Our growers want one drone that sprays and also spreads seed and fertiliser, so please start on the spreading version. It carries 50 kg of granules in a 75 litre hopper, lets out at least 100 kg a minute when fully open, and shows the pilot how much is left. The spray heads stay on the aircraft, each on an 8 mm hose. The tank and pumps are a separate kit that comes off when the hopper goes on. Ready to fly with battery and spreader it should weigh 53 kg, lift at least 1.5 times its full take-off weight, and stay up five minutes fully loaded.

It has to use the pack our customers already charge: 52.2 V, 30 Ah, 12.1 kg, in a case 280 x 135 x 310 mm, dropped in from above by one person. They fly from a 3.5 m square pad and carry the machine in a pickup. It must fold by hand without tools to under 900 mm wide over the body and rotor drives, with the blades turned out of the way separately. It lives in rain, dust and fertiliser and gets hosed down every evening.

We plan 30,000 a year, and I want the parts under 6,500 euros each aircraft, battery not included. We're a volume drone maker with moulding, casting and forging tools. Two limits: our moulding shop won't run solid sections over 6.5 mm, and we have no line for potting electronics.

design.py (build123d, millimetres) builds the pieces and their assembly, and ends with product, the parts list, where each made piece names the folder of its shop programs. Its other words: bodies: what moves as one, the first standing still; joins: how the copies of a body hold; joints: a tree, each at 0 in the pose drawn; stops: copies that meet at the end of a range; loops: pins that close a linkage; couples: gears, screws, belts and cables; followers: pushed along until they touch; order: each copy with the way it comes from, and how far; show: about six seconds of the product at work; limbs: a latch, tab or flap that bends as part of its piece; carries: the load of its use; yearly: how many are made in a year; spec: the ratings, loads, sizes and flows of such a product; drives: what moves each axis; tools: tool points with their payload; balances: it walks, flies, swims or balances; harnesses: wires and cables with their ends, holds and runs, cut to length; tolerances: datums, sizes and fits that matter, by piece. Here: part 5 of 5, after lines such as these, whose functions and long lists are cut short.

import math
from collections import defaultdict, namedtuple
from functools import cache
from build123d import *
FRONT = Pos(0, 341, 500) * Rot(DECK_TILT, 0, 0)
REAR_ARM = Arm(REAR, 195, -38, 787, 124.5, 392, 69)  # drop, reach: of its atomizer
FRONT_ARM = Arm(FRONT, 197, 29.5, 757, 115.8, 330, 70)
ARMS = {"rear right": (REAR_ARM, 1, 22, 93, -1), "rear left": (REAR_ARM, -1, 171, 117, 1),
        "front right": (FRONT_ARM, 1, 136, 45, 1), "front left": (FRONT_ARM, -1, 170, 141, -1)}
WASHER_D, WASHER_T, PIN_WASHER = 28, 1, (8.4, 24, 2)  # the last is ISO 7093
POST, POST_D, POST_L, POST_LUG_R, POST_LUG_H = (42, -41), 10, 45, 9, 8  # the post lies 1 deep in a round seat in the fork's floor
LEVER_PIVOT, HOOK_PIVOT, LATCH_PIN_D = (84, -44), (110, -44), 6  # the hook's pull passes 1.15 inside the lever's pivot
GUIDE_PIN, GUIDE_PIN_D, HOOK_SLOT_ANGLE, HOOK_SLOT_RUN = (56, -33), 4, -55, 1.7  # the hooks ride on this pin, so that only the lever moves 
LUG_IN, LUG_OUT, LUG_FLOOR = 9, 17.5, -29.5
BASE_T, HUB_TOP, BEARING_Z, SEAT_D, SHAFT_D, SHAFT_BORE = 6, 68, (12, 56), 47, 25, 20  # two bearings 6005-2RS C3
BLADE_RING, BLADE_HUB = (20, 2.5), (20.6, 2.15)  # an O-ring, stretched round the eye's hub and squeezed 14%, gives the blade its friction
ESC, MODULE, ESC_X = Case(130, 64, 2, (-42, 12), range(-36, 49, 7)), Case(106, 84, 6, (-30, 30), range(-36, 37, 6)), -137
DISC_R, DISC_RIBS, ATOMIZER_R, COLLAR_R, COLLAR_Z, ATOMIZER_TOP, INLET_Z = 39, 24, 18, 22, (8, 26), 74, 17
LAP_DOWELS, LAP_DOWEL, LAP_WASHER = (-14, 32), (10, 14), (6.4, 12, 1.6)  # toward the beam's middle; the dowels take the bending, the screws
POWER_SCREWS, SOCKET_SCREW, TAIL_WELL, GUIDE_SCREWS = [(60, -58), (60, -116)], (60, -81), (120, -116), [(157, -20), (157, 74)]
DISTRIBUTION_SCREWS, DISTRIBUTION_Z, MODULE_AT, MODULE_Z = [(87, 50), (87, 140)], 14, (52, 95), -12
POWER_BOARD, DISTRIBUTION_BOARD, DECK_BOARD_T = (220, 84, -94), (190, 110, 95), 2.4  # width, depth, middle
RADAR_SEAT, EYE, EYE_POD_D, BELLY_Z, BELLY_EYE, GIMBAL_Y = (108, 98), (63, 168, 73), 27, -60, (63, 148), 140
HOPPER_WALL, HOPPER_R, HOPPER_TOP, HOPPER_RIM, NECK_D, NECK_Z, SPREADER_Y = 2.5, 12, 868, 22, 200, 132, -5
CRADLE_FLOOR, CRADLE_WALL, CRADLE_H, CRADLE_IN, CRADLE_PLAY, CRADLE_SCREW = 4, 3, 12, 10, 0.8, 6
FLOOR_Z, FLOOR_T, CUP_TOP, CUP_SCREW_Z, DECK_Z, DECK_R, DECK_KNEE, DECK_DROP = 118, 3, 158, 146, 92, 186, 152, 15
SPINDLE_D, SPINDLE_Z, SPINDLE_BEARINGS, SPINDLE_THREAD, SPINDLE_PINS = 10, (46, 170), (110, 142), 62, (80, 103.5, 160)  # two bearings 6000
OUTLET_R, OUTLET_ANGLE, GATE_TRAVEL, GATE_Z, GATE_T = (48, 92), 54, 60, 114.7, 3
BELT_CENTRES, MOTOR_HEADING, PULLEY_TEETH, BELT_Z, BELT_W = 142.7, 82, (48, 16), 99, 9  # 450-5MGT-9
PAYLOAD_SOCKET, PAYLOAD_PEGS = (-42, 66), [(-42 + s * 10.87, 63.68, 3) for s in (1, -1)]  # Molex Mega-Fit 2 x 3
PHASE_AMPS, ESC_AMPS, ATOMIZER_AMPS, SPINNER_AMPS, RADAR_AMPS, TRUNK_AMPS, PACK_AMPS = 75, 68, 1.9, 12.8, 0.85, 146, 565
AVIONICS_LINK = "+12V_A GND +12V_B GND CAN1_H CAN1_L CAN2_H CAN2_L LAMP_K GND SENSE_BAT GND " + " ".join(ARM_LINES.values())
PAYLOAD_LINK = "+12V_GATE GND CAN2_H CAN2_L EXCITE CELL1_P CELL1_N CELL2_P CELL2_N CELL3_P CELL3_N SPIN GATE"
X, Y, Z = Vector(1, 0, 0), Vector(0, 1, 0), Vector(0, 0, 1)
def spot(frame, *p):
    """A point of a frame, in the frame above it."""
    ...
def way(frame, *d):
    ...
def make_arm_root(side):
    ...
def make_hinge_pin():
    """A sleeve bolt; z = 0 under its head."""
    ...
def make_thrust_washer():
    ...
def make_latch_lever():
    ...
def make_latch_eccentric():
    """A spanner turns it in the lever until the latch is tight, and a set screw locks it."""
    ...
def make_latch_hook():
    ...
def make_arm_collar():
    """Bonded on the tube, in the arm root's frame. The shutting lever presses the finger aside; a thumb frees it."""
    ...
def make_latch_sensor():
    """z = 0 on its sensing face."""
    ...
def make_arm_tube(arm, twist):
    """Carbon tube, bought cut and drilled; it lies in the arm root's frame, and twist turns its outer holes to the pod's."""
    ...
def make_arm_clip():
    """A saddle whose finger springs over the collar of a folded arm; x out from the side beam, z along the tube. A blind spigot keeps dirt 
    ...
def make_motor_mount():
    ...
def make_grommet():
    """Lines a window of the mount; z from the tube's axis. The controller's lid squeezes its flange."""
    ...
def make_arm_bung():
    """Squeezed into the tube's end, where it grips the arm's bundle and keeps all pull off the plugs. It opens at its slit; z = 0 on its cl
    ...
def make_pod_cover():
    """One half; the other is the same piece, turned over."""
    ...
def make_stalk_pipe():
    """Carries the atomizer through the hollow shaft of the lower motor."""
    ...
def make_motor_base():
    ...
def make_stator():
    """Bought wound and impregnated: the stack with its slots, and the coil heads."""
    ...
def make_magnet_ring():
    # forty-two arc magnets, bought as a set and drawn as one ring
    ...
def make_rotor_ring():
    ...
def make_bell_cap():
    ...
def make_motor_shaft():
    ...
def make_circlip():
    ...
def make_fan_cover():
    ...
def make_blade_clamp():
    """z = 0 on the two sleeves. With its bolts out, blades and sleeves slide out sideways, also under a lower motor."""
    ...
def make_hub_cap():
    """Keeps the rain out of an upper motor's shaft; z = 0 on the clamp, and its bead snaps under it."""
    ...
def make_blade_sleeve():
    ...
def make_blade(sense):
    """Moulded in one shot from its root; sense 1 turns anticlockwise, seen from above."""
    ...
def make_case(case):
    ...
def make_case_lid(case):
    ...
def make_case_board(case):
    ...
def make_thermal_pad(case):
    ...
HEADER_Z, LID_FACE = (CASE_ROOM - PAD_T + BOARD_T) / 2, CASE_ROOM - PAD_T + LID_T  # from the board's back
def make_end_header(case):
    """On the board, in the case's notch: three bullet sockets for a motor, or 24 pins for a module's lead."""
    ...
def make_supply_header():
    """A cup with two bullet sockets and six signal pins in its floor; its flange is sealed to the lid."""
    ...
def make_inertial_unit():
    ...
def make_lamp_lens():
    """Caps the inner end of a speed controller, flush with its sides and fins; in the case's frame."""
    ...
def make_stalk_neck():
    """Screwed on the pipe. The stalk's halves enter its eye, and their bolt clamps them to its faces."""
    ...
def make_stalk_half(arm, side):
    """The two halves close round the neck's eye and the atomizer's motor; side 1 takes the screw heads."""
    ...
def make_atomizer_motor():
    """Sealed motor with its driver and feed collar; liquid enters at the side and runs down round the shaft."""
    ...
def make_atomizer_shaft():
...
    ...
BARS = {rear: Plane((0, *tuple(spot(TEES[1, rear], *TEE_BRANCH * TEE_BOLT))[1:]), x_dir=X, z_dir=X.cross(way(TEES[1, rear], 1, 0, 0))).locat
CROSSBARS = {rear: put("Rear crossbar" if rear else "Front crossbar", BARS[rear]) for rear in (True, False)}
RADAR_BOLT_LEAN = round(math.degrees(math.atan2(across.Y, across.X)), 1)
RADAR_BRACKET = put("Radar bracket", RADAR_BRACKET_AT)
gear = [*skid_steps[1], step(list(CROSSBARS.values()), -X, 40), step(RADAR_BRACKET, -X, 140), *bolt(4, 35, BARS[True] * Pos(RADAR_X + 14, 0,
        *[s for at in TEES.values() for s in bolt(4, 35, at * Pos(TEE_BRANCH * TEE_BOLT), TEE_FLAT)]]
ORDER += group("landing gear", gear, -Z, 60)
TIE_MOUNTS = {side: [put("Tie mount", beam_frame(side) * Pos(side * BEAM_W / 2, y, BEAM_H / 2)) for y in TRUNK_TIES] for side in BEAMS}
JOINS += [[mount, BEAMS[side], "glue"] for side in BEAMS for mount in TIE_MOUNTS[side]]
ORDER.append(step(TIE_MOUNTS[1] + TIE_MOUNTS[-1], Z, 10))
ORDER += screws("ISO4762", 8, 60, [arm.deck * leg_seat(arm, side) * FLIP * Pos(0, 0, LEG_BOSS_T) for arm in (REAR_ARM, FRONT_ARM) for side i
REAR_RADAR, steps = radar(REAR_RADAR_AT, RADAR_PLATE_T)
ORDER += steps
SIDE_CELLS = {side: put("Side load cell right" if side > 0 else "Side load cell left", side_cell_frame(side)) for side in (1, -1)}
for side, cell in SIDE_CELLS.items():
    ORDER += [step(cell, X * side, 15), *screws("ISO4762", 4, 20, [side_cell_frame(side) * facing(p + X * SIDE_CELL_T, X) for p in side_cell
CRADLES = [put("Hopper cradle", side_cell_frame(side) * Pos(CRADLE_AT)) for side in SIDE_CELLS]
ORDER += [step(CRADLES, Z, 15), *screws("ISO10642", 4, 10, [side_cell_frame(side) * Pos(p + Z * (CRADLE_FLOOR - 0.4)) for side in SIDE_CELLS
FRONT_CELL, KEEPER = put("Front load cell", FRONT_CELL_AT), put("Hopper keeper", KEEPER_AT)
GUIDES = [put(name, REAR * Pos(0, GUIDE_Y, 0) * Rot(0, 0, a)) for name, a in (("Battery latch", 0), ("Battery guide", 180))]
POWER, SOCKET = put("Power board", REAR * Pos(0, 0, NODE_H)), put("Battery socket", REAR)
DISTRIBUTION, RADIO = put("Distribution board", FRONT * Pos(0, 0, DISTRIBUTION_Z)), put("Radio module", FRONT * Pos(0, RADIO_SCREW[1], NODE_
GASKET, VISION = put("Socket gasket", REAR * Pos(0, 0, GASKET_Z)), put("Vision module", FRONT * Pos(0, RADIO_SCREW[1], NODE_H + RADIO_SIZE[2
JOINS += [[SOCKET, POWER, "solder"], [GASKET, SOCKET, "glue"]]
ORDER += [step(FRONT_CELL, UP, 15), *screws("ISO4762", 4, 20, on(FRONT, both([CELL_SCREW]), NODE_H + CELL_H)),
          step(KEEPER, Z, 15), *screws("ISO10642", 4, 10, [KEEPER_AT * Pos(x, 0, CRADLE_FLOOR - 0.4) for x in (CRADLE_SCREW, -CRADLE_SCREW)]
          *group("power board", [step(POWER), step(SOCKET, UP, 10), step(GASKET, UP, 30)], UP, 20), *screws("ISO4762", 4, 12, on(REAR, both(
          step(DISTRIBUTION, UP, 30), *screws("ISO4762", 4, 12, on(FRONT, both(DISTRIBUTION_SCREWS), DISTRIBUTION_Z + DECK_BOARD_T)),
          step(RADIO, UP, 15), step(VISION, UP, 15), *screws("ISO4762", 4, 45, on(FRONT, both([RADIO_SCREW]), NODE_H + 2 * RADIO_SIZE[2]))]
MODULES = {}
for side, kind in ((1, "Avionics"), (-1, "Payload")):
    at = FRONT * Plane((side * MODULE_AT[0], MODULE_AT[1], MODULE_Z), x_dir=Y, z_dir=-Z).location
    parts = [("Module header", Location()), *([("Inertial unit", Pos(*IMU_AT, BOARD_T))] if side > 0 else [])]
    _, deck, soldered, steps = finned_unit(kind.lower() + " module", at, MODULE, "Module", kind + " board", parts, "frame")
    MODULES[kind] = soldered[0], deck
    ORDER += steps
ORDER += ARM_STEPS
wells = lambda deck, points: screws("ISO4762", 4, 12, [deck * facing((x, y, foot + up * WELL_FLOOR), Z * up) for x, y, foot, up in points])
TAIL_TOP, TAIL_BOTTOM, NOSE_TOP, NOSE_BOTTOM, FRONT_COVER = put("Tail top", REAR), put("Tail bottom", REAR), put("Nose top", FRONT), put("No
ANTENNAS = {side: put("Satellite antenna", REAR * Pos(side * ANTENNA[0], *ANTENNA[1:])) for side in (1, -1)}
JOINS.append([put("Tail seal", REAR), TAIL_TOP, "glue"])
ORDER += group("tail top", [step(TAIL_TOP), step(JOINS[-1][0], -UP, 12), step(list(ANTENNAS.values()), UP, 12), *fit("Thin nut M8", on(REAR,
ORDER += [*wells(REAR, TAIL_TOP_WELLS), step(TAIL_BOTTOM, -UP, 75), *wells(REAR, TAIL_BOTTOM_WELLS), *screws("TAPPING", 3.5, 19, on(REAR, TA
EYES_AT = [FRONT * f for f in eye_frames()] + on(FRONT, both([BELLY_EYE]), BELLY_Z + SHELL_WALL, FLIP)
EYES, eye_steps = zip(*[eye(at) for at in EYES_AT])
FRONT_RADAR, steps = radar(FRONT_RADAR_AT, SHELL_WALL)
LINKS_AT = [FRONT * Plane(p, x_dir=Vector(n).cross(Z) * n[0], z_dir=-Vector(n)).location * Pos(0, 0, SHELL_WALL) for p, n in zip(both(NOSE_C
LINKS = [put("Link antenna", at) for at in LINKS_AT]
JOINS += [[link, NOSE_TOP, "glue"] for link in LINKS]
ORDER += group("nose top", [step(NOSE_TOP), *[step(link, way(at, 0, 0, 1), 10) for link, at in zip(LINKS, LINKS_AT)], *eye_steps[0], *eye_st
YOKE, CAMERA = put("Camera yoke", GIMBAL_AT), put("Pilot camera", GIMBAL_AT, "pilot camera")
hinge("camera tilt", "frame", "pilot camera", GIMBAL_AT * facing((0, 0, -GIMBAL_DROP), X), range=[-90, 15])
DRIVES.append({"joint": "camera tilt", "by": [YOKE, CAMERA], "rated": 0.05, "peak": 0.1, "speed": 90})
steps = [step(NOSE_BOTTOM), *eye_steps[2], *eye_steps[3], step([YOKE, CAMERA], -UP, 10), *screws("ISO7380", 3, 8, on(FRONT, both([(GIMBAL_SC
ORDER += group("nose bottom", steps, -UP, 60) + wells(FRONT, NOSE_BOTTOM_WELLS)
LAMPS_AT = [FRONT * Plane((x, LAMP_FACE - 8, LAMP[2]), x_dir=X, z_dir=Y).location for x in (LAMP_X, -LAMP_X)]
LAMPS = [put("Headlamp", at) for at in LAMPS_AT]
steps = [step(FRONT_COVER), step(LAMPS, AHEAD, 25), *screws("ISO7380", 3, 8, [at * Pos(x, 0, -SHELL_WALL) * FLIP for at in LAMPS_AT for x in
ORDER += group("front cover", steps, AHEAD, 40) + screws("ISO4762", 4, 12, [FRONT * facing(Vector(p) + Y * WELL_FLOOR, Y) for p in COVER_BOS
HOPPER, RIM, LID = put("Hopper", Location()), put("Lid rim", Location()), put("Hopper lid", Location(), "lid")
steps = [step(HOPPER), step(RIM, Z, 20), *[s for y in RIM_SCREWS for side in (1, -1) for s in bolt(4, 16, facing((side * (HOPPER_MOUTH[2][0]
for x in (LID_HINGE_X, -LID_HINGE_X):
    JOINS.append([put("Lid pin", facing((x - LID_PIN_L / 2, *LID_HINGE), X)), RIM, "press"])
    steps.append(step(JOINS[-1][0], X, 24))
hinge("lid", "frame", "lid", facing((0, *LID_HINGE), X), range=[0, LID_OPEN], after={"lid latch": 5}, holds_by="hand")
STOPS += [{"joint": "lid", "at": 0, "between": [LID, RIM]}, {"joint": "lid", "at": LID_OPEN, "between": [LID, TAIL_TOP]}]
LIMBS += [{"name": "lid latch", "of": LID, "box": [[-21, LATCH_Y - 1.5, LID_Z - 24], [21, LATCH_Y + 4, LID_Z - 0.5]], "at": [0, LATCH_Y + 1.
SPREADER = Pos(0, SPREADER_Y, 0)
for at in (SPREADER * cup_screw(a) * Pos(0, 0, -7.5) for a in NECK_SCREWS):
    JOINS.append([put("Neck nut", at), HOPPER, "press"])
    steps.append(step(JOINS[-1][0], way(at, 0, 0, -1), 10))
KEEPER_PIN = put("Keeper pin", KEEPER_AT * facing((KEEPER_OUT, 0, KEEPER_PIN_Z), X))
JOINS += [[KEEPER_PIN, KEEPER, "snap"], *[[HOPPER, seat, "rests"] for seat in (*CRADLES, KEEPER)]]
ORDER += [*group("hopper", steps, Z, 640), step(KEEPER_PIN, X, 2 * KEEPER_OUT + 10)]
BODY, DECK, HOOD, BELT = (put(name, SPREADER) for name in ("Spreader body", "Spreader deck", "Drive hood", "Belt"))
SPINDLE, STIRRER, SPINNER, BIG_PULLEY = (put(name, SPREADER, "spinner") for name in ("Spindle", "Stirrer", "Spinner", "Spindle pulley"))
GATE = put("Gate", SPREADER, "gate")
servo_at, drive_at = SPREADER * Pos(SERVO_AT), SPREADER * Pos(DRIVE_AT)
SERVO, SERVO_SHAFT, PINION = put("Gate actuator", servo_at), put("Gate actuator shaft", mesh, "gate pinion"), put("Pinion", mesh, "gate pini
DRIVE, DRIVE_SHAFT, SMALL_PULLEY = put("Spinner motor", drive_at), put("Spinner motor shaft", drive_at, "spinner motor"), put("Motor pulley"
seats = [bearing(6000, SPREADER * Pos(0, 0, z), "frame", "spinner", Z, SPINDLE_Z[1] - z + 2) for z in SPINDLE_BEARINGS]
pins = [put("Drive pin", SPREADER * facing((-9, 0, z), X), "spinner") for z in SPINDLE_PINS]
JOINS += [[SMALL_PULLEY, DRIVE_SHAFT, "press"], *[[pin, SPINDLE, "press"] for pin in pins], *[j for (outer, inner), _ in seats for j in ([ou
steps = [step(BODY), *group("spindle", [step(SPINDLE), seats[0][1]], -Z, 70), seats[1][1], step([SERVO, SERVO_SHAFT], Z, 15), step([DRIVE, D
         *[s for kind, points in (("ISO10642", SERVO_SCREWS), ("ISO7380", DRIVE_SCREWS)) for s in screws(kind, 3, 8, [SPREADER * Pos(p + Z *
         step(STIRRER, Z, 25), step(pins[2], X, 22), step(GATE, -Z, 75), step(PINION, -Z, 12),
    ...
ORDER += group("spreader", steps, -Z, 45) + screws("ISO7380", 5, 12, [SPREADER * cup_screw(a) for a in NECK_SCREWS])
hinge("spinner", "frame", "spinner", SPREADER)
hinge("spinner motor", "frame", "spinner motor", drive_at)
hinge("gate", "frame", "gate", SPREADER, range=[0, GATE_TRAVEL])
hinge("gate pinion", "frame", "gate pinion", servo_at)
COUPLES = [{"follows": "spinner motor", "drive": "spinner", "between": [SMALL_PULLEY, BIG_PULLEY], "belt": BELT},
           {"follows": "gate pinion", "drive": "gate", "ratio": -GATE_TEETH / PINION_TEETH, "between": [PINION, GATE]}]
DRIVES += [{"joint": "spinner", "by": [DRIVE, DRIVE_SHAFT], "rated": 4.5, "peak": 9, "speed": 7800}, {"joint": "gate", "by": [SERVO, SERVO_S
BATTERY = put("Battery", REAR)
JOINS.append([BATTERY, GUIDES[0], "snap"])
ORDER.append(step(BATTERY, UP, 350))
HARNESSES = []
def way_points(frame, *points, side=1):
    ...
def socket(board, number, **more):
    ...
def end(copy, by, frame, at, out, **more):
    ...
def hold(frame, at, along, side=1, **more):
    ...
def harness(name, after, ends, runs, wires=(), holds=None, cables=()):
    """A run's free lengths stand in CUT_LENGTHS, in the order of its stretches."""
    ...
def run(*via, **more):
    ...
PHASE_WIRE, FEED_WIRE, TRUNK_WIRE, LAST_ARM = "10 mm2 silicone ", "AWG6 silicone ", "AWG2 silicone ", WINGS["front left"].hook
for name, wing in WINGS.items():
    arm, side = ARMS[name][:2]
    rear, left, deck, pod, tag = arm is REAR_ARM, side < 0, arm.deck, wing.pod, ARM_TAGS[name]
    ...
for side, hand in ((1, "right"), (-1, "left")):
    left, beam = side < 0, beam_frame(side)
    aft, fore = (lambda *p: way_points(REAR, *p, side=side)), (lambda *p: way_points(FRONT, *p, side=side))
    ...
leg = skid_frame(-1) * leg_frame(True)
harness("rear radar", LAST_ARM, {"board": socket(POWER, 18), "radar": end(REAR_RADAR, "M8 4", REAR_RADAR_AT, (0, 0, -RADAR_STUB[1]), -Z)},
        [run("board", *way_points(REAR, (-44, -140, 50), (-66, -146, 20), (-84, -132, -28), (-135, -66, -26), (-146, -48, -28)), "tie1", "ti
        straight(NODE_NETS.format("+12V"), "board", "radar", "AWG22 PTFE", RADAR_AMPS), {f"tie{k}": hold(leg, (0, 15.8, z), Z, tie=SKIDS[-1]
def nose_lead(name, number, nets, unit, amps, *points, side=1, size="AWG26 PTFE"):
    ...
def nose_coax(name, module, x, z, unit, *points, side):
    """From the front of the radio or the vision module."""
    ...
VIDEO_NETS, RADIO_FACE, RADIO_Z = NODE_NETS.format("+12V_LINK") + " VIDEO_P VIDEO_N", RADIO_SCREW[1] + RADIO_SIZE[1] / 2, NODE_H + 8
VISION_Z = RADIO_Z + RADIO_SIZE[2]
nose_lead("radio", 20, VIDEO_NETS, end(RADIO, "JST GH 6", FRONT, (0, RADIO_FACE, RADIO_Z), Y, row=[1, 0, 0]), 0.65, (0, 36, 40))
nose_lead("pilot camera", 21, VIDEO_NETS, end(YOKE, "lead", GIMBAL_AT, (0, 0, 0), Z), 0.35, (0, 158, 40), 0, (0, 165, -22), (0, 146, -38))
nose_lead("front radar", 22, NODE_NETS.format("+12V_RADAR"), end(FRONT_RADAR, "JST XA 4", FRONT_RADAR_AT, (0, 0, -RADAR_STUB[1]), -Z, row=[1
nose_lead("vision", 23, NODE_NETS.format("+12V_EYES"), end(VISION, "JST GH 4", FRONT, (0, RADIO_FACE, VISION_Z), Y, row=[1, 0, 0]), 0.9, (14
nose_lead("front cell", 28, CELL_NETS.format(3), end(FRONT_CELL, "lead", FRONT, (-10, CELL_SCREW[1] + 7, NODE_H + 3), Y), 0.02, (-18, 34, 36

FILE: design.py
for k, (side, hand) in enumerate(((1, "right"), (-1, "left"))):
    kind, link = (("Avionics", AVIONICS_LINK), ("Payload", PAYLOAD_LINK))[k]
    header, card = MODULES[kind]
    nose_lead(kind.lower() + " module", 18 + k, link, end(header, "JST PHD 24", card, (MODULE.length / 2, 0, HEADER_Z), X, row=listed(way(card, 0, 1, 0)), keyed="label"), 0.5, (52, 158, 40), (52, 181, 12), (52, 174, -18), side=side)
    nose_lead(hand + " lamp", 24 + k, "+12V_LAMP LAMP_K", end(LAMPS[k], "lead", LAMPS_AT[k], (0, 0, 0), -Z), 0.4, (80, 150, 44), (100, 170, 40), (94, 186, 14), (78, 200, 22), side=side)
    nose_coax(hand + " upper camera", VISION, 24, VISION_Z, end(EYES[k], "lead", EYES_AT[k], (0, 0, -16), -Z), (28, 10, 72), (52, 60, 60), (63, 120, 68), side=side)
    nose_coax(hand + " lower camera", VISION, 14, VISION_Z, end(EYES[2 + k], "lead", FRONT, (side * BELLY_EYE[0], BELLY_EYE[1] + 9, BELLY_Z + 14), Y), (16, 10, 70), (24, 70, 44), (24, 158, 36), 24, (36, 182, -24), (60, 178, -42), side=side)
    nose_coax(hand + " link antenna", RADIO, 42, RADIO_Z, end(LINKS[k], "lead", LINKS_AT[k], (0, 0, LINK_ANTENNA[2]), Z), (46, 6, 60), (90, 30, 66), side=side)

PAYLOAD_NETS = [("PAYLOAD", "red", SPINNER_AMPS), ("+12V_GATE", "orange", 0.5), ("SPIN", "white", 0.05), ("GND", "black", SPINNER_AMPS), ("GND", "black", 0.5), ("GATE", "blue", 0.05)]
leg = skid_frame(-1) * leg_frame(False)
PAYLOAD_PLUG = [-112, 258, 188]
harness("payload", LAST_ARM, {"board": socket(DISTRIBUTION, 29), "plug": {"by": "Deutsch 6", "at": PAYLOAD_PLUG, "out": [0, 0.8, 0.6], "mates": "spreader.plug"}},
        [run("board", *way_points(FRONT, (-42, 54, 56), (-36, 22, 30), (-50, 6, -12), (-110, -2, -45)), "leg", [-172, 334, 262], "bar", [-114, 322, 226], "plug", cover="sleeve")],
        [[net, f"board.{k}", f"plug.{k}", "AWG16 PTFE " + colour, amps] for k, (net, colour, amps) in enumerate(PAYLOAD_NETS, 1)], {"leg": hold(leg, (16.2, 0, 112), Z, tie=SKIDS[-1]), "bar": hold(Pos(BARS[False].position), (-142, -12.2, 0), X, tie=CROSSBARS[False])})
harness("spreader", BELT, {"plug": {"by": "Deutsch 6", "at": PAYLOAD_PLUG, "out": [0, -0.8, -0.6], "mates": "payload.plug", "after": "@spreader"},
                           "motor": end(DRIVE, "lead", drive_at, (-DRIVE_SIZE[0] / 2 * 0.8, DRIVE_SIZE[0] / 2 * 0.6, FLOOR_TOP + 9), (-0.8, 0.6, 0)), "gate": end(SERVO, "lead", servo_at, (0, SERVO_SIZE[0] / 2, FLOOR_TOP + 9), Y)},
        [run("plug", [-108, 185, 142], [-88, 154, 126], "notch", cover="sleeve"), run("notch", "motor"), run("notch", "gate")],
        [[net, f"plug.{k}", to, f"AWG{16 if amps > 1 else 20} PTFE {colour}", amps] for k, ((net, colour, amps), to) in enumerate(zip(PAYLOAD_NETS, ("motor.1", "gate.1", "motor.3", "motor.2", "gate.2", "gate.3")), 1)],
        {"notch": hold(SPREADER, (-56, 153, FLOOR_TOP + 3), X, by="glue", on=BODY)})


def copies(name, piece):
    return [at * piece for at in PLACES[name]]


if __name__ == "__main__":
    assembly = Compound(children=[
        *copies("Rear frame", make_frame(REAR_ARM)),  # Rear frame
        *copies("Front frame", make_frame(FRONT_ARM)),  # Front frame
        *copies("Side beam right", make_side_beam(1)),  # Side beam right
        *copies("Side beam left", make_side_beam(-1)),  # Side beam left
        *copies("Lap dowel", make_dowel(*LAP_DOWEL)),  # Lap dowel
        *copies("Washer M6", make_ring(*LAP_WASHER)),  # Washer M6
        *copies("Arm root right", make_arm_root(1)),  # Arm root right
        *copies("Arm root left", make_arm_root(-1)),  # Arm root left
        *copies("Rear right tube", make_arm_tube(REAR_ARM, tube_twist(REAR_ARM, 1))),  # Rear right tube
        *copies("Rear left tube", make_arm_tube(REAR_ARM, tube_twist(REAR_ARM, -1))),  # Rear left tube
        *copies("Front right tube", make_arm_tube(FRONT_ARM, tube_twist(FRONT_ARM, 1))),  # Front right tube
        *copies("Front left tube", make_arm_tube(FRONT_ARM, tube_twist(FRONT_ARM, -1))),  # Front left tube
        *copies("Hinge pin", make_hinge_pin()),  # Hinge pin
        *copies("Thrust washer", make_thrust_washer()),  # Thrust washer
        *copies("Latch lever", make_latch_lever()),  # Latch lever
        *copies("Latch hook", make_latch_hook()),  # Latch hook
        *copies("Latch eccentric", make_latch_eccentric()),  # Latch eccentric
        *copies("Friction ring", make_o_ring(*BLADE_RING)),  # Friction ring
        *copies("Grommet", make_grommet()),  # Grommet
        *copies("Arm bung", make_arm_bung()),  # Arm bung
        *copies("Latch post", make_dowel(POST_D, POST_L)),  # Latch post
        *copies("Lever pin", make_dowel(LATCH_PIN_D, 2 * LUG_OUT)),  # Lever pin
        *copies("Hook pin", make_dowel(LATCH_PIN_D, POST_L)),  # Hook pin
        *copies("Guide pin", make_dowel(GUIDE_PIN_D, POST_L)),  # Guide pin
        *copies("Arm collar", make_arm_collar()),  # Arm collar
        *copies("Latch sensor", make_latch_sensor()),  # Latch sensor
        *copies("Arm clip", make_arm_clip()),  # Arm clip
        *copies("Motor mount", make_motor_mount()),  # Motor mount
        *copies("Pod cover", make_pod_cover()),  # Pod cover
        *copies("Stalk pipe", make_stalk_pipe()),  # Stalk pipe
        *copies("Motor base", make_motor_base()),  # Motor base
        *copies("Stator", make_stator()),  # Stator
        *copies("Magnet ring", make_magnet_ring()),  # Magnet ring
        *copies("Rotor ring", make_rotor_ring()),  # Rotor ring
        *copies("Bell cap", make_bell_cap()),  # Bell cap
        *copies("Motor shaft", make_motor_shaft()),  # Motor shaft
        *copies("Circlip", make_circlip()),  # Circlip
        *copies("Bearing 6005 outer ring", make_ring(32.4, SEAT_D, 12)),  # Bearing 6005 outer ring
        *copies("Bearing 6005 inner ring", make_ring(SHAFT_D, 32, 12)),  # Bearing 6005 inner ring
        *copies("Fan cover", make_fan_cover()),  # Fan cover
        *copies("Blade clamp", make_blade_clamp()),  # Blade clamp
        *copies("Blade sleeve", make_blade_sleeve()),  # Blade sleeve
        *copies("Hub cap", make_hub_cap()),  # Hub cap
        *copies("Blade CCW", make_blade(1)),  # Blade CCW
        *copies("Blade CW", make_blade(-1)),  # Blade CW
        *copies("Controller case", make_case(ESC)),  # Controller case
        *copies("Controller lid", make_case_lid(ESC)),  # Controller lid
        *copies("Controller board", make_case_board(ESC)),  # Controller board
        *copies("Controller pad", make_thermal_pad(ESC)),  # Controller pad
        *copies("Phase header", make_end_header(ESC)),  # Phase header
        *copies("Supply header", make_supply_header()),  # Supply header
        *copies("Green lens", make_lamp_lens()),  # Green lens
        *copies("Red lens", make_lamp_lens()),  # Red lens
        *copies("Stalk neck", make_stalk_neck()),  # Stalk neck
        *copies("Long stalk front", make_stalk_half(REAR_ARM, 1)),  # Long stalk front
        *copies("Long stalk back", make_stalk_half(REAR_ARM, -1)),  # Long stalk back
        *copies("Short stalk front", make_stalk_half(FRONT_ARM, 1)),  # Short stalk front
        *copies("Short stalk back", make_stalk_half(FRONT_ARM, -1)),  # Short stalk back
        *copies("Atomizer motor", make_atomizer_motor()),  # Atomizer motor
        *copies("Atomizer shaft", make_atomizer_shaft()),  # Atomizer shaft
        *copies("Atomizer disc", make_atomizer_disc()),  # Atomizer disc
        *copies("Disc cover", make_disc_cover()),  # Disc cover
        *copies("Dome nut", make_nut(5, 8, 4, 6, True)),  # Dome nut
        *copies("Drip valve", make_drip_valve()),  # Drip valve
        *copies("Hose union", make_hose_union()),  # Hose union
        *copies("Skid", make_skid()),  # Skid
        *copies("Skid shoe", make_skid_shoe()),  # Skid shoe
        *copies("Leg socket", make_leg_socket()),  # Leg socket
        *copies("Tee half A", make_tee_half(1)),  # Tee half A
        *copies("Tee half B", make_tee_half(-1)),  # Tee half B
        *copies("Rear crossbar", make_crossbar(True)),  # Rear crossbar
        *copies("Front crossbar", make_crossbar(False)),  # Front crossbar
        *copies("Wheel bracket", make_wheel_bracket()),  # Wheel bracket

        *copies("Wheel", make_wheel()),  # Wheel
        *copies("Wheel axle", make_grooved_pin(AXLE_D, AXLE_L)),  # Wheel axle
        *copies("Tie mount", make_tie_mount()),  # Tie mount
        *copies("Radar bracket", make_radar_bracket(RADAR_BOLT_LEAN)),  # Radar bracket
        *copies("Radar base", make_radar_base()),  # Radar base
        *copies("Radome", make_radome()),  # Radome
        *copies("Side load cell right", make_side_cell(1)),  # Side load cell right
        *copies("Side load cell left", make_side_cell(-1)),  # Side load cell left
        *copies("Hopper cradle", make_hopper_cradle()),  # Hopper cradle
        *copies("Front load cell", make_front_cell()),  # Front load cell
        *copies("Hopper keeper", make_hopper_keeper()),  # Hopper keeper
        *copies("Keeper pin", make_keeper_pin()),  # Keeper pin
        *copies("Battery latch", make_battery_guide(True)),  # Battery latch
        *copies("Battery guide", make_battery_guide(False)),  # Battery guide
        *copies("Power board", make_deck_board(POWER_BOARD, [*POWER_SCREWS, SOCKET_SCREW], SOCKET_PINS)),  # Power board
        *copies("Socket gasket", make_socket_gasket()),  # Socket gasket
        *copies("Battery socket", make_battery_socket()),  # Battery socket
        *copies("Distribution board", make_deck_board(DISTRIBUTION_BOARD, DISTRIBUTION_SCREWS, PAYLOAD_PEGS)),  # Distribution board
        *copies("Radio module", make_radio()),  # Radio module
        *copies("Vision module", make_radio()),  # Vision module
        *copies("Link antenna", make_link_antenna()),  # Link antenna
        *copies("Module case", make_case(MODULE)),  # Module case
        *copies("Module lid", make_case_lid(MODULE)),  # Module lid
        *copies("Thermal pad", make_thermal_pad(MODULE)),  # Thermal pad
        *copies("Module header", make_end_header(MODULE)),  # Module header
        *copies("Avionics board", make_case_board(MODULE)),  # Avionics board
        *copies("Inertial unit", make_inertial_unit()),  # Inertial unit
        *copies("Payload board", make_case_board(MODULE)),  # Payload board
        *copies("Tail top", make_tail_top()),  # Tail top
        *copies("Tail bottom", make_tail_bottom()),  # Tail bottom
        *copies("Nose top", make_nose_top()),  # Nose top
        *copies("Nose bottom", make_nose_bottom()),  # Nose bottom
        *copies("Front cover", make_front_cover()),  # Front cover
        *copies("Tail seal", make_tail_seal()),  # Tail seal
        *copies("Satellite antenna", make_antenna()),  # Satellite antenna
        *copies("Thin nut M8", make_nut(8, 13, 4)),  # Thin nut M8
        *copies("Stereo camera", make_eye()),  # Stereo camera
        *copies("Camera nut", make_eye_nut()),  # Camera nut
        *copies("Camera yoke", make_gimbal_yoke()),  # Camera yoke
        *copies("Pilot camera", make_gimbal_camera()),  # Pilot camera
        *copies("Headlamp", make_headlamp()),  # Headlamp
        *copies("Hopper", make_hopper()),  # Hopper
        *copies("Lid rim", make_lid_rim()),  # Lid rim
        *copies("Hopper lid", make_hopper_lid()),  # Hopper lid
        *copies("Lid pin", make_grooved_pin(LID_PIN_D, LID_PIN_L)),  # Lid pin
        *copies("Neck nut", make_neck_nut()),  # Neck nut
        *copies("Spreader body", make_spreader_body()),  # Spreader body
        *copies("Spreader deck", make_spreader_deck()),  # Spreader deck
        *copies("Drive hood", make_drive_hood()),  # Drive hood
        *copies("Guard ring", make_guard_ring()),  # Guard ring
        *copies("Gate", make_gate()),  # Gate
        *copies("Pinion", make_pinion()),  # Pinion
        *copies("Spindle", make_spindle()),  # Spindle
        *copies("Stirrer", make_stirrer()),  # Stirrer
        *copies("Spinner", make_spinner()),  # Spinner
        *copies("Gate actuator", make_drive_case(*SERVO_SIZE, SERVO_SCREW)),  # Gate actuator
        *copies("Gate actuator shaft", make_servo_shaft()),  # Gate actuator shaft
        *copies("Spinner motor", make_drive_case(*DRIVE_SIZE, DRIVE_SCREW)),  # Spinner motor
        *copies("Spinner motor shaft", make_drive_shaft(7, BELT_Z - 1.3, BELT_Z + BELT_W + 1.3)),  # Spinner motor shaft
        *copies("Spindle pulley", make_spindle_pulley()),  # Spindle pulley
        *copies("Motor pulley", make_motor_pulley()),  # Motor pulley
        *copies("Belt", make_belt()),  # Belt
        *copies("Drive pin", make_dowel(3, 18)),  # Drive pin
        *copies("Wing nut", make_wing_nut()),  # Wing nut
        *copies("Bearing 6000 outer ring", make_ring(15.5, 26, 8)),  # Bearing 6000 outer ring
        *copies("Bearing 6000 inner ring", make_ring(SPINDLE_D, 15.1, 8)),  # Bearing 6000 inner ring
        *copies("Battery", make_battery()),  # Battery
        *copies("Large washer M8", make_ring(*PIN_WASHER)),  # Large washer M8
        *copies("Washer M3", make_ring(3.2, 7, 0.5)),  # Washer M3
        *copies("Wave washer M8", make_ring(8.4, 16, 0.5)),  # Wave washer M8
        *copies("Lock nut M4", make_nut(4, 7, 3.2, 1.8)),  # Lock nut M4
        *copies("Lock nut M5", make_nut(5, 8, 4.7, 1.5)),  # Lock nut M5
        *copies("Button screw M3x6", make_screw("ISO7380", 3, 6)),  # Button screw M3x6
        *copies("Button screw M3x8", make_screw("ISO7380", 3, 8)),  # Button screw M3x8
        *copies("Button screw M5x12", make_screw("ISO7380", 5, 12)),  # Button screw M5x12
        *copies("Button screw M5x8", make_screw("ISO7380", 5, 8)),  # Button screw M5x8
        *copies("Button screw M8x16", make_screw("ISO7380", 8, 16)),  # Button screw M8x16
        *copies("Button screw M8x30", make_screw("ISO7380", 8, 30)),  # Button screw M8x30
        *copies("Cap screw M4x12", make_screw("ISO4762", 4, 12)),  # Cap screw M4x12
        *copies("Cap screw M4x16", make_screw("ISO4762", 4, 16)),  # Cap screw M4x16
        *copies("Cap screw M4x20", make_screw("ISO4762", 4, 20)),  # Cap screw M4x20
        *copies("Cap screw M4x30", make_screw("ISO4762", 4, 30)),  # Cap screw M4x30
        *copies("Cap screw M4x35", make_screw("ISO4762", 4, 35)),  # Cap screw M4x35
        *copies("Cap screw M4x45", make_screw("ISO4762", 4, 45)),  # Cap screw M4x45
        *copies("Cap screw M4x8", make_screw("ISO4762", 4, 8)),  # Cap screw M4x8
        *copies("Cap screw M5x16", make_screw("ISO4762", 5, 16)),  # Cap screw M5x16
        *copies("Cap screw M5x45", make_screw("ISO4762", 5, 45)),  # Cap screw M5x45
        *copies("Cap screw M6x16", make_screw("ISO4762", 6, 16)),  # Cap screw M6x16
        *copies("Cap screw M8x60", make_screw("ISO4762", 8, 60)),  # Cap screw M8x60
        *copies("Countersunk screw M3x8", make_screw("ISO10642", 3, 8)),  # Countersunk screw M3x8
        *copies("Countersunk screw M4x10", make_screw("ISO10642", 4, 10)),  # Countersunk screw M4x10
        *copies("Set screw M4x6", make_screw("ISO4026", 4, 6)),  # Set screw M4x6
        *copies("Tapping screw 2.9x13", make_screw("TAPPING", 2.9, 13)),  # Tapping screw 2.9x13
        *copies("Tapping screw 3.5x19", make_screw("TAPPING", 3.5, 19)),  # Tapping screw 3.5x19
        *copies("Tapping screw 3.5x9.5", make_screw("TAPPING", 3.5, 9.5)),  # Tapping screw 3.5x9.5
    ])


def made(folder, material, finish):
    return {"folder": folder, "material": material, "finish": finish}


def bought(name, finish, **more):
    return {"bought": name, "finish": finish, **more}


def thread(male, d, pitch, start, end):
    return {"male": male, "d": d, "pitch": pitch, "from": list(start), "to": list(end)}


def unit_threads(x):
    return [thread(False, 3, 0.5, (s * x, 0, FLOOR_TOP), (s * x, 0, FLOOR_TOP + 7)) for s in (1, -1)]


def running(turns, **more):
    """All eight rotors, so many turns on."""
    return {f"{name} {level} rotor": 360 * turns for name in ARMS for level in ("upper", "lower")} | more


GREY, ANODISED = "#a9aaa4 plastic", "#1c1c1e anodised"
product = {
    "name": "Coaxial eight-rotor spraying and spreading drone with 75 L hopper",
    "yearly": 30000,
    "pieces": {
        "Rear frame": made("rear_frame", "aluminium 6061-T6", ANODISED),
        "Front frame": made("front_frame", "aluminium 6061-T6", ANODISED),
        "Side beam right": made("side_beam_right", "aluminium 6061-T6", ANODISED),
        "Side beam left": made("side_beam_left", "aluminium 6061-T6", ANODISED),
        "Lap dowel": {"bought": "ISO2338 10x14"},
        "Washer M6": {"bought": "ISO7089 M6"},
        "Arm root right": made("arm_root_right", "aluminium 6061-T6", ANODISED),
        "Arm root left": made("arm_root_left", "aluminium 6061-T6", ANODISED),
        "Rear right tube": bought("carbon fibre tube 50 x 2, cut and drilled, rear right", "#1c1c1e plastic", grams=275, material="carbon fibre"),
        "Rear left tube": bought("carbon fibre tube 50 x 2, cut and drilled, rear left", "#1c1c1e plastic", grams=275, material="carbon fibre"),
        "Front right tube": bought("carbon fibre tube 50 x 2, cut and drilled, front right", "#1c1c1e plastic", grams=260, material="carbon fibre"),
        "Front left tube": bought("carbon fibre tube 50 x 2, cut and drilled, front left", "#1c1c1e plastic", grams=260, material="carbon fibre"),
        "Hinge pin": made("hinge_pin", "stainless steel 304", "stainless steel"),
        "Thrust washer": bought("PTFE thrust washer 14.2 x 28 x 1", "white plastic", grams=0.8, material="PTFE"),
        "Latch lever": made("latch_lever", "aluminium A380", "black paint"),
        "Latch hook": made("latch_hook", "alloy steel 42CrMo4", "blackened steel"),
        "Latch eccentric": made("latch_eccentric", "stainless steel 303", "stainless steel"),
        "Friction ring": {"bought": "ORING 20x2.5", "material": "rubber EPDM", "finish": "black rubber"},
        "Grommet": bought("sleeve grommet for a 26 hole", "black rubber", grams=2.5, material="rubber EPDM"),
        "Arm bung": made("arm_bung", "TPE", "black rubber"),
        "Latch post": {"bought": "ISO2338 10x45"},
        "Lever pin": {"bought": "ISO2338 6x35"},
        "Hook pin": {"bought": "ISO2338 6x45"},
        "Guide pin": {"bought": "ISO2338 4x45"},
        "Arm collar": made("arm_collar", "PA6", "#1c1c1e plastic"),
        "Latch sensor": bought("inductive switch 4 x 30, 1.5 mm range, NPN, 10 to 30 V, with lead", "stainless steel", grams=3),
        "Arm clip": made("arm_clip", "PA6", "black plastic"),
        "Motor mount": made("motor_mount", "aluminium A380", "black paint"),
        "Pod cover": made("pod_cover", "PA6-GF30", "#2a2a2c plastic"),
        "Stalk pipe": made("stalk_pipe", "aluminium 6061-T6", "aluminium"),
        "Motor base": made("motor_base", "aluminium A380", "aluminium"),
        "Stator": bought("frameless outer-rotor motor, 100 x 33 stator, 36 slots, 42 magnets, 48 rpm/V, 52 V 4000 W", "copper", grams=760, material="electrical steel and copper"),
        "Magnet ring": bought("frameless outer-rotor motor, 100 x 33 stator, 36 slots, 42 magnets, 48 rpm/V, 52 V 4000 W", "nickel", grams=150, material="NdFeB"),
        "Rotor ring": made("rotor_ring", "mild steel S235", "black paint"),
        "Bell cap": made("bell_cap", "aluminium A380", "black paint"),
        "Motor shaft": made("motor_shaft", "alloy steel 42CrMo4", "blackened steel"),
        "Circlip": bought("circlip DIN 471 25 x 1.2", "blackened steel", grams=2, material="spring steel", flexible=True),
        "Bearing 6005 outer ring": {"bought": "BEARING 6005"},
        "Bearing 6005 inner ring": {"bought": "BEARING 6005"},
        "Fan cover": made("fan_cover", "aluminium 5052-H32", ANODISED),
        "Blade clamp": made("blade_clamp", "aluminium A380", "black paint"),
        "Blade sleeve": made("blade_sleeve", "stainless steel 303", "stainless steel"),
        "Hub cap": made("hub_cap", "TPE", "black plastic"),
        "Blade CCW": made("blade_ccw", "PA6-GF30", "#d8d8d2 plastic"),
        "Blade CW": made("blade_cw", "PA6-GF30", "#d8d8d2 plastic"),
        "Controller case": made("controller_case", "aluminium A380", "#2e2e30 paint"),
        "Controller lid": made("controller_lid", "aluminium 5052-H32", ANODISED),
        "Controller board": made("controller_board", "FR4", "green plastic"),
        "Controller pad": made("controller_pad", "silicone", "grey plastic"),
        "Phase header": bought("sealed board connector, three 6 mm bullet sockets, 100 V 90 A", "black plastic", grams=19),
        "Supply header": bought("sealed board connector, two 6 mm bullet sockets 100 V 90 A and six signal pins", "black plastic", grams=15),
        "Green lens": made("lamp_lens", "PC", "#4fe0a0 plastic"),
        "Red lens": made("lamp_lens", "PC", "#e04a58 plastic"),
        "Stalk neck": made("stalk_neck", "PA6-GF30", "#2a2a2c plastic"),
        "Long stalk front": made("long_stalk_front", "PA6-GF30", "#2a2a2c plastic"),
        "Long stalk back": made("long_stalk_back", "PA6-GF30", "#2a2a2c plastic"),
        "Short stalk front": made("short_stalk_front", "PA6-GF30", "#2a2a2c plastic"),
        "Short stalk back": made("short_stalk_back", "PA6-GF30", "#2a2a2c plastic"),
        "Atomizer motor": bought("sealed brushless atomizer motor 52 V 100 W with PWM driver", "black plastic", grams=195, threads=[thread(False, 8, 1, (COLLAR_R + 2, 0, INLET_Z), (COLLAR_R - 7, 0, INLET_Z))]),
        "Atomizer shaft": bought("sealed brushless atomizer motor 52 V 100 W with PWM driver", "stainless steel", grams=20, threads=[thread(True, 5, 0.8, (0, 0, -4), (0, 0, -10))]),
        "Atomizer disc": made("atomizer_disc", "PA6-GF30", "black plastic"),
        "Disc cover": made("disc_cover", "PA6-GF30", "black plastic"),
        "Dome nut": {"bought": "DIN1587 M5"},
        "Drip valve": bought("anti-drip check valve M8 with 6 mm barb", "black plastic", grams=6, material="PP",
                             threads=[thread(True, 8, 1, (0, 0, 0), (0, 0, -7)), thread(True, UNION_D, 1, (0, 0, UNION_Z), (0, 0, UNION_Z + 7))]),
        "Hose union": bought("union nut M12 x 1 for 8 mm hose", "#6a6a6c plastic", grams=2, material="PP", threads=[thread(False, UNION_D, 1, (0, 0, 0), (0, 0, 8))]),
        "Skid": made("skid", "aluminium 6061-T6", "black paint"),
        "Skid shoe": made("skid_shoe", "TPU", "black rubber"),
        "Leg socket": made("leg_socket", "aluminium A380", "black paint"),
        "Tee half A": made("tee_half_a", "PA6-GF30", "black plastic"),
        "Tee half B": made("tee_half_b", "PA6-GF30", "black plastic"),
        "Rear crossbar": made("rear_crossbar", "aluminium 6061-T6", ANODISED),
        "Front crossbar": made("front_crossbar", "aluminium 6061-T6", ANODISED),
        "Wheel bracket": made("wheel_bracket", "PA6-GF30", "black plastic"),
        "Wheel": made("wheel", "PA6", "#8a7358 plastic"),
        "Wheel axle": bought("grooved pin ISO 8740 6 x 28", "stainless steel", grams=6, material="stainless steel 303"),
        "Tie mount": bought("self-adhesive cable tie mount 19 x 19", "black plastic", grams=0.8, material="PA6"),
        "Radar bracket": made("radar_bracket", "PA6-GF30", "black plastic"),
        "Radar base": bought("rotating phased-array radar 12 V 10 W", "black plastic", grams=260, threads=[thread(False, 4, 0.7, (x, y, 0), (x, y, 12)) for x, y in RADAR_BOLTS]),
        "Radome": bought("rotating phased-array radar 12 V 10 W", "#8f9496 plastic", grams=240),
        **{f"Side load cell {hand}": bought(f"bending-bar load cell 50 kg, side mounted, {hand}", "aluminium", grams=110, threads=[thread(False, 4, 0.7, p, p - Z * 8) for p in CRADLE_SCREWS]) for hand in ("right", "left")},
        "Hopper cradle": made("hopper_cradle", "PA6-GF30", "black plastic"),
        "Front load cell": bought("load cell 50 kg, bridge type, push and pull", "stainless steel", grams=60, threads=[thread(False, 4, 0.7, spot(CELL_TOP, x, 0, 0), spot(CELL_TOP, x, 0, -8)) for x in (CRADLE_SCREW, -CRADLE_SCREW)]),
        "Hopper keeper": made("hopper_keeper", "PA6-GF30", "black plastic"),
        "Keeper pin": bought("ball lock pin 6 x 50 with push button", "stainless steel", grams=24, material="stainless steel 303"),
        "Battery latch": made("battery_latch", "PA6-GF30", "black plastic"),
        "Battery guide": made("battery_guide", "PA6-GF30", "black plastic"),
        "Power board": made("power_board", "FR4", "green plastic"),
        "Battery socket": bought("blind-mate battery connector 600 A, floating contacts, with signal pins and screw ears", "black plastic", grams=210),
        "Socket gasket": made("socket_gasket", "foam", "black rubber"),
        "Distribution board": made("distribution_board", "FR4", "green plastic"),
        "Radio module": bought("radio link and dual RTK receiver module 12 V 8 W", "#2e2e30 paint", grams=130),
        "Vision module": bought("stereo vision processor, four synchronised GMSL inputs, CAN, 12 V 7 W", "#2e2e30 paint", grams=110),
        "Link antenna": bought("self-adhesive flat antenna 2.4 and 5.8 GHz with U.FL lead", "black plastic", grams=2),
        "Module case": made("module_case", "aluminium A380", "black paint"),
        "Module lid": made("module_lid", "aluminium 5052-H32", ANODISED),
        "Thermal pad": made("thermal_pad", "silicone", "grey plastic"),
        "Module header": bought("sealed board connector, 24 pins at 2 mm", "black plastic", grams=9),
        "Inertial unit": bought("inertial unit on gel dampers, two gyroscopes and accelerometers, SPI, 3.3 V", "#2e2e30 paint", grams=16),
        "Avionics board": made("avionics_board", "FR4", "green plastic"),
        "Payload board": made("payload_board", "FR4", "green plastic"),
        "Tail top": made("tail_top", "ASA", GREY),
        "Tail bottom": made("tail_bottom", "ASA", GREY),
        "Nose top": made("nose_top", "ASA", GREY),
        "Nose bottom": made("nose_bottom", "ASA", GREY),
        "Front cover": made("front_cover", "ASA", GREY),
        "Tail seal": made("tail_seal", "TPE", "#3c3e40 rubber"),
        "Satellite antenna": bought("helical RTK antenna with M8 stud and lead", GREY, grams=28, threads=[thread(True, 8, 1.25, (0, 0, 0), (0, 0, -9))]),
        "Thin nut M8": {"bought": "ISO4035 M8"},
        "Stereo camera": bought("global-shutter camera module 1 W, GMSL video and power on one coax, M14 barrel", "black plastic", grams=12, threads=[thread(True, EYE_D, 1, (0, 0, 0), (0, 0, 7))]),
        "Camera nut": bought("ring nut M14 x 1", GREY, grams=1.5, threads=[thread(False, EYE_D, 1, (0, 0, 0), (0, 0, 4))]),
        "Camera yoke": bought("pilot camera with tilt servo 12 V 4 W", "black plastic", grams=55, threads=[thread(False, 3, 0.5, (x, 0, 0), (x, 0, -7)) for x in (GIMBAL_SCREW, -GIMBAL_SCREW)]),
        "Pilot camera": bought("pilot camera with tilt servo 12 V 4 W", "black plastic", grams=45),
        "Headlamp": bought("twin LED lamp 12 V 5 W", "chrome", grams=22, threads=[thread(False, 3, 0.5, (x, 0, 0), (x, 0, 7)) for x in (14, -14)]),
        "Hopper": made("hopper", "HDPE", "#ecebe6 plastic"),
        "Lid rim": made("lid_rim", "PP", "#38383a plastic"),
        "Hopper lid": made("hopper_lid", "PP", "#4a4644 plastic"),
        "Lid pin": bought("grooved pin ISO 8740 4 x 14", "stainless steel", grams=1.4, material="stainless steel 303"),
        "Neck nut": bought("flanged knurled insert nut M5", "stainless steel", grams=2.5, material="stainless steel 303", threads=[thread(False, 5, 0.8, (0, 0, NECK_NUT_NOSE), (0, 0, NECK_NUT_NOSE - NECK_NUT_L))]),
        "Spreader body": made("spreader_body", "PA6-GF30", "black plastic"),
        "Spreader deck": made("spreader_deck", "PA6-GF30", "black plastic"),
        "Drive hood": made("drive_hood", "PA6-GF30", "#2e3034 plastic"),
        "Guard ring": made("guard_ring", "stainless steel 304", "blackened steel"),
        "Gate": made("gate", "acetal (POM)", "black plastic"),
        "Pinion": made("pinion", "PA6-GF30", "white plastic"),
        "Spindle": made("spindle", "stainless steel 303", "stainless steel"),
        "Stirrer": made("stirrer", "PA6-GF30", "black plastic"),
        "Spinner": made("spinner", "PA6-GF30", "black plastic"),
        "Gate actuator": bought("geared servo actuator 12 V 6 W 0.9 N m with position feedback", "black plastic", grams=75, threads=unit_threads(SERVO_SCREW)),
        "Gate actuator shaft": bought("geared servo actuator 12 V 6 W 0.9 N m with position feedback", "stainless steel", grams=15, threads=[thread(False, 3, 0.5, (0, 0, PINION_FOOT), (0, 0, PINION_FOOT + 7))]),
        "Spinner motor": bought("brushless motor 52 V 610 W 1.5 N m with driver", "black plastic", grams=520, threads=unit_threads(DRIVE_SCREW)),
        "Spinner motor shaft": bought("brushless motor 52 V 610 W 1.5 N m with driver", "stainless steel", grams=14),
        "Spindle pulley": bought("timing pulley 5MGT, 48 teeth, bore 10", "aluminium", grams=80, material="aluminium"),
        "Motor pulley": bought("timing pulley 5MGT, 16 teeth, D bore 7", "aluminium", grams=14, material="aluminium"),
        "Belt": bought("timing belt 450-5MGT-9", "black rubber", grams=16, material="rubber"),
        "Drive pin": {"bought": "ISO2338 3x18"},
        "Wing nut": {"bought": "DIN315 M8", "finish": "blackened steel"},
        "Bearing 6000 outer ring": {"bought": "BEARING 6000"},
        "Bearing 6000 inner ring": {"bought": "BEARING 6000"},
        "Battery": bought("14S lithium battery pack 52.2 V 30 Ah with switch, fuse, protection board and thermistor", "#4a4b46 plastic", grams=12100),
        "Large washer M8": bought("washer ISO 7093 8.4 x 24 x 2", "blackened steel", grams=6, material="stainless steel 304"),
        "Washer M3": {"bought": "ISO7089 M3"},
        "Wave washer M8": {"bought": "DIN137 M8"},
        "Lock nut M4": {"bought": "ISO10511 M4"},
        "Lock nut M5": {"bought": "ISO7040 M5"},
        **FASTENERS},
    "bodies": dict(BODIES), "joins": JOINS, "joints": JOINTS, "loops": LOOPS, "stops": STOPS, "couples": COUPLES, "limbs": LIMBS, "followers": FOLLOWERS, "drives": DRIVES,
    "harnesses": HARNESSES, "order": ORDER,
    # the laps' dowel holes are reamed through frame and beam on the assembly jig
    "tolerances": {"together": [[frame, beam] for frame in ("Rear frame", "Front frame") for beam in ("Side beam right", "Side beam left")]},
    "tools": [{"on": HOPPER, "at": [0, 60, 560], "payload_kg": 50}],
    "balances": True,
    "carries": [{"on": [HOPPER], "newtons": 490}],
    # At 103 kg it hovers at 1,450 rpm on 210 A; a pair of rotors lifts 500 N at 2,050 rpm and 15 N m. The open gate passes 110 to 150 kg a minute.
    "spec": {"grams": 53000, "volts": 52.2, "watts": round(52.2 * PACK_AMPS, -2),  # with battery and spreader
             "loads": [{"on": WINGS["rear right"].mount, "newtons": 500, "way": listed(way(WINGS["rear right"].pod, 0, 0, 1)), "at": listed(WINGS["rear right"].pod.position)}],
             "flows": [{"of": "granules", "bar": 0, "in": [0, 60, 560], "out": [70, SPREADER_Y, DECK_Z + 5], "open": {"gate": GATE_TRAVEL}, "shut": {"gate": 0}, "bore": 30},
                       {"of": "water", "bar": 1, "in": listed(spot(WINGS["rear right"].nozzle, COLLAR_R + VALVE_L, 0, INLET_Z)), "out": listed(spot(WINGS["rear right"].nozzle, 13, 0, 1)), "bore": 2}]},
    "show": [{"move": running(2, **{"camera tilt": -60}), "seconds": 1.5, "steady": True},
             {"move": running(5, gate=GATE_TRAVEL, spinner=720), "seconds": 1.5, "steady": True},
             {"move": running(9, spinner=2160, **{name + " atomizer": 2160 for name in ARMS}), "seconds": 2, "steady": True},
             {"move": running(11, gate=0, spinner=2520, **{"camera tilt": 0}), "seconds": 1.2, "steady": True}],
}
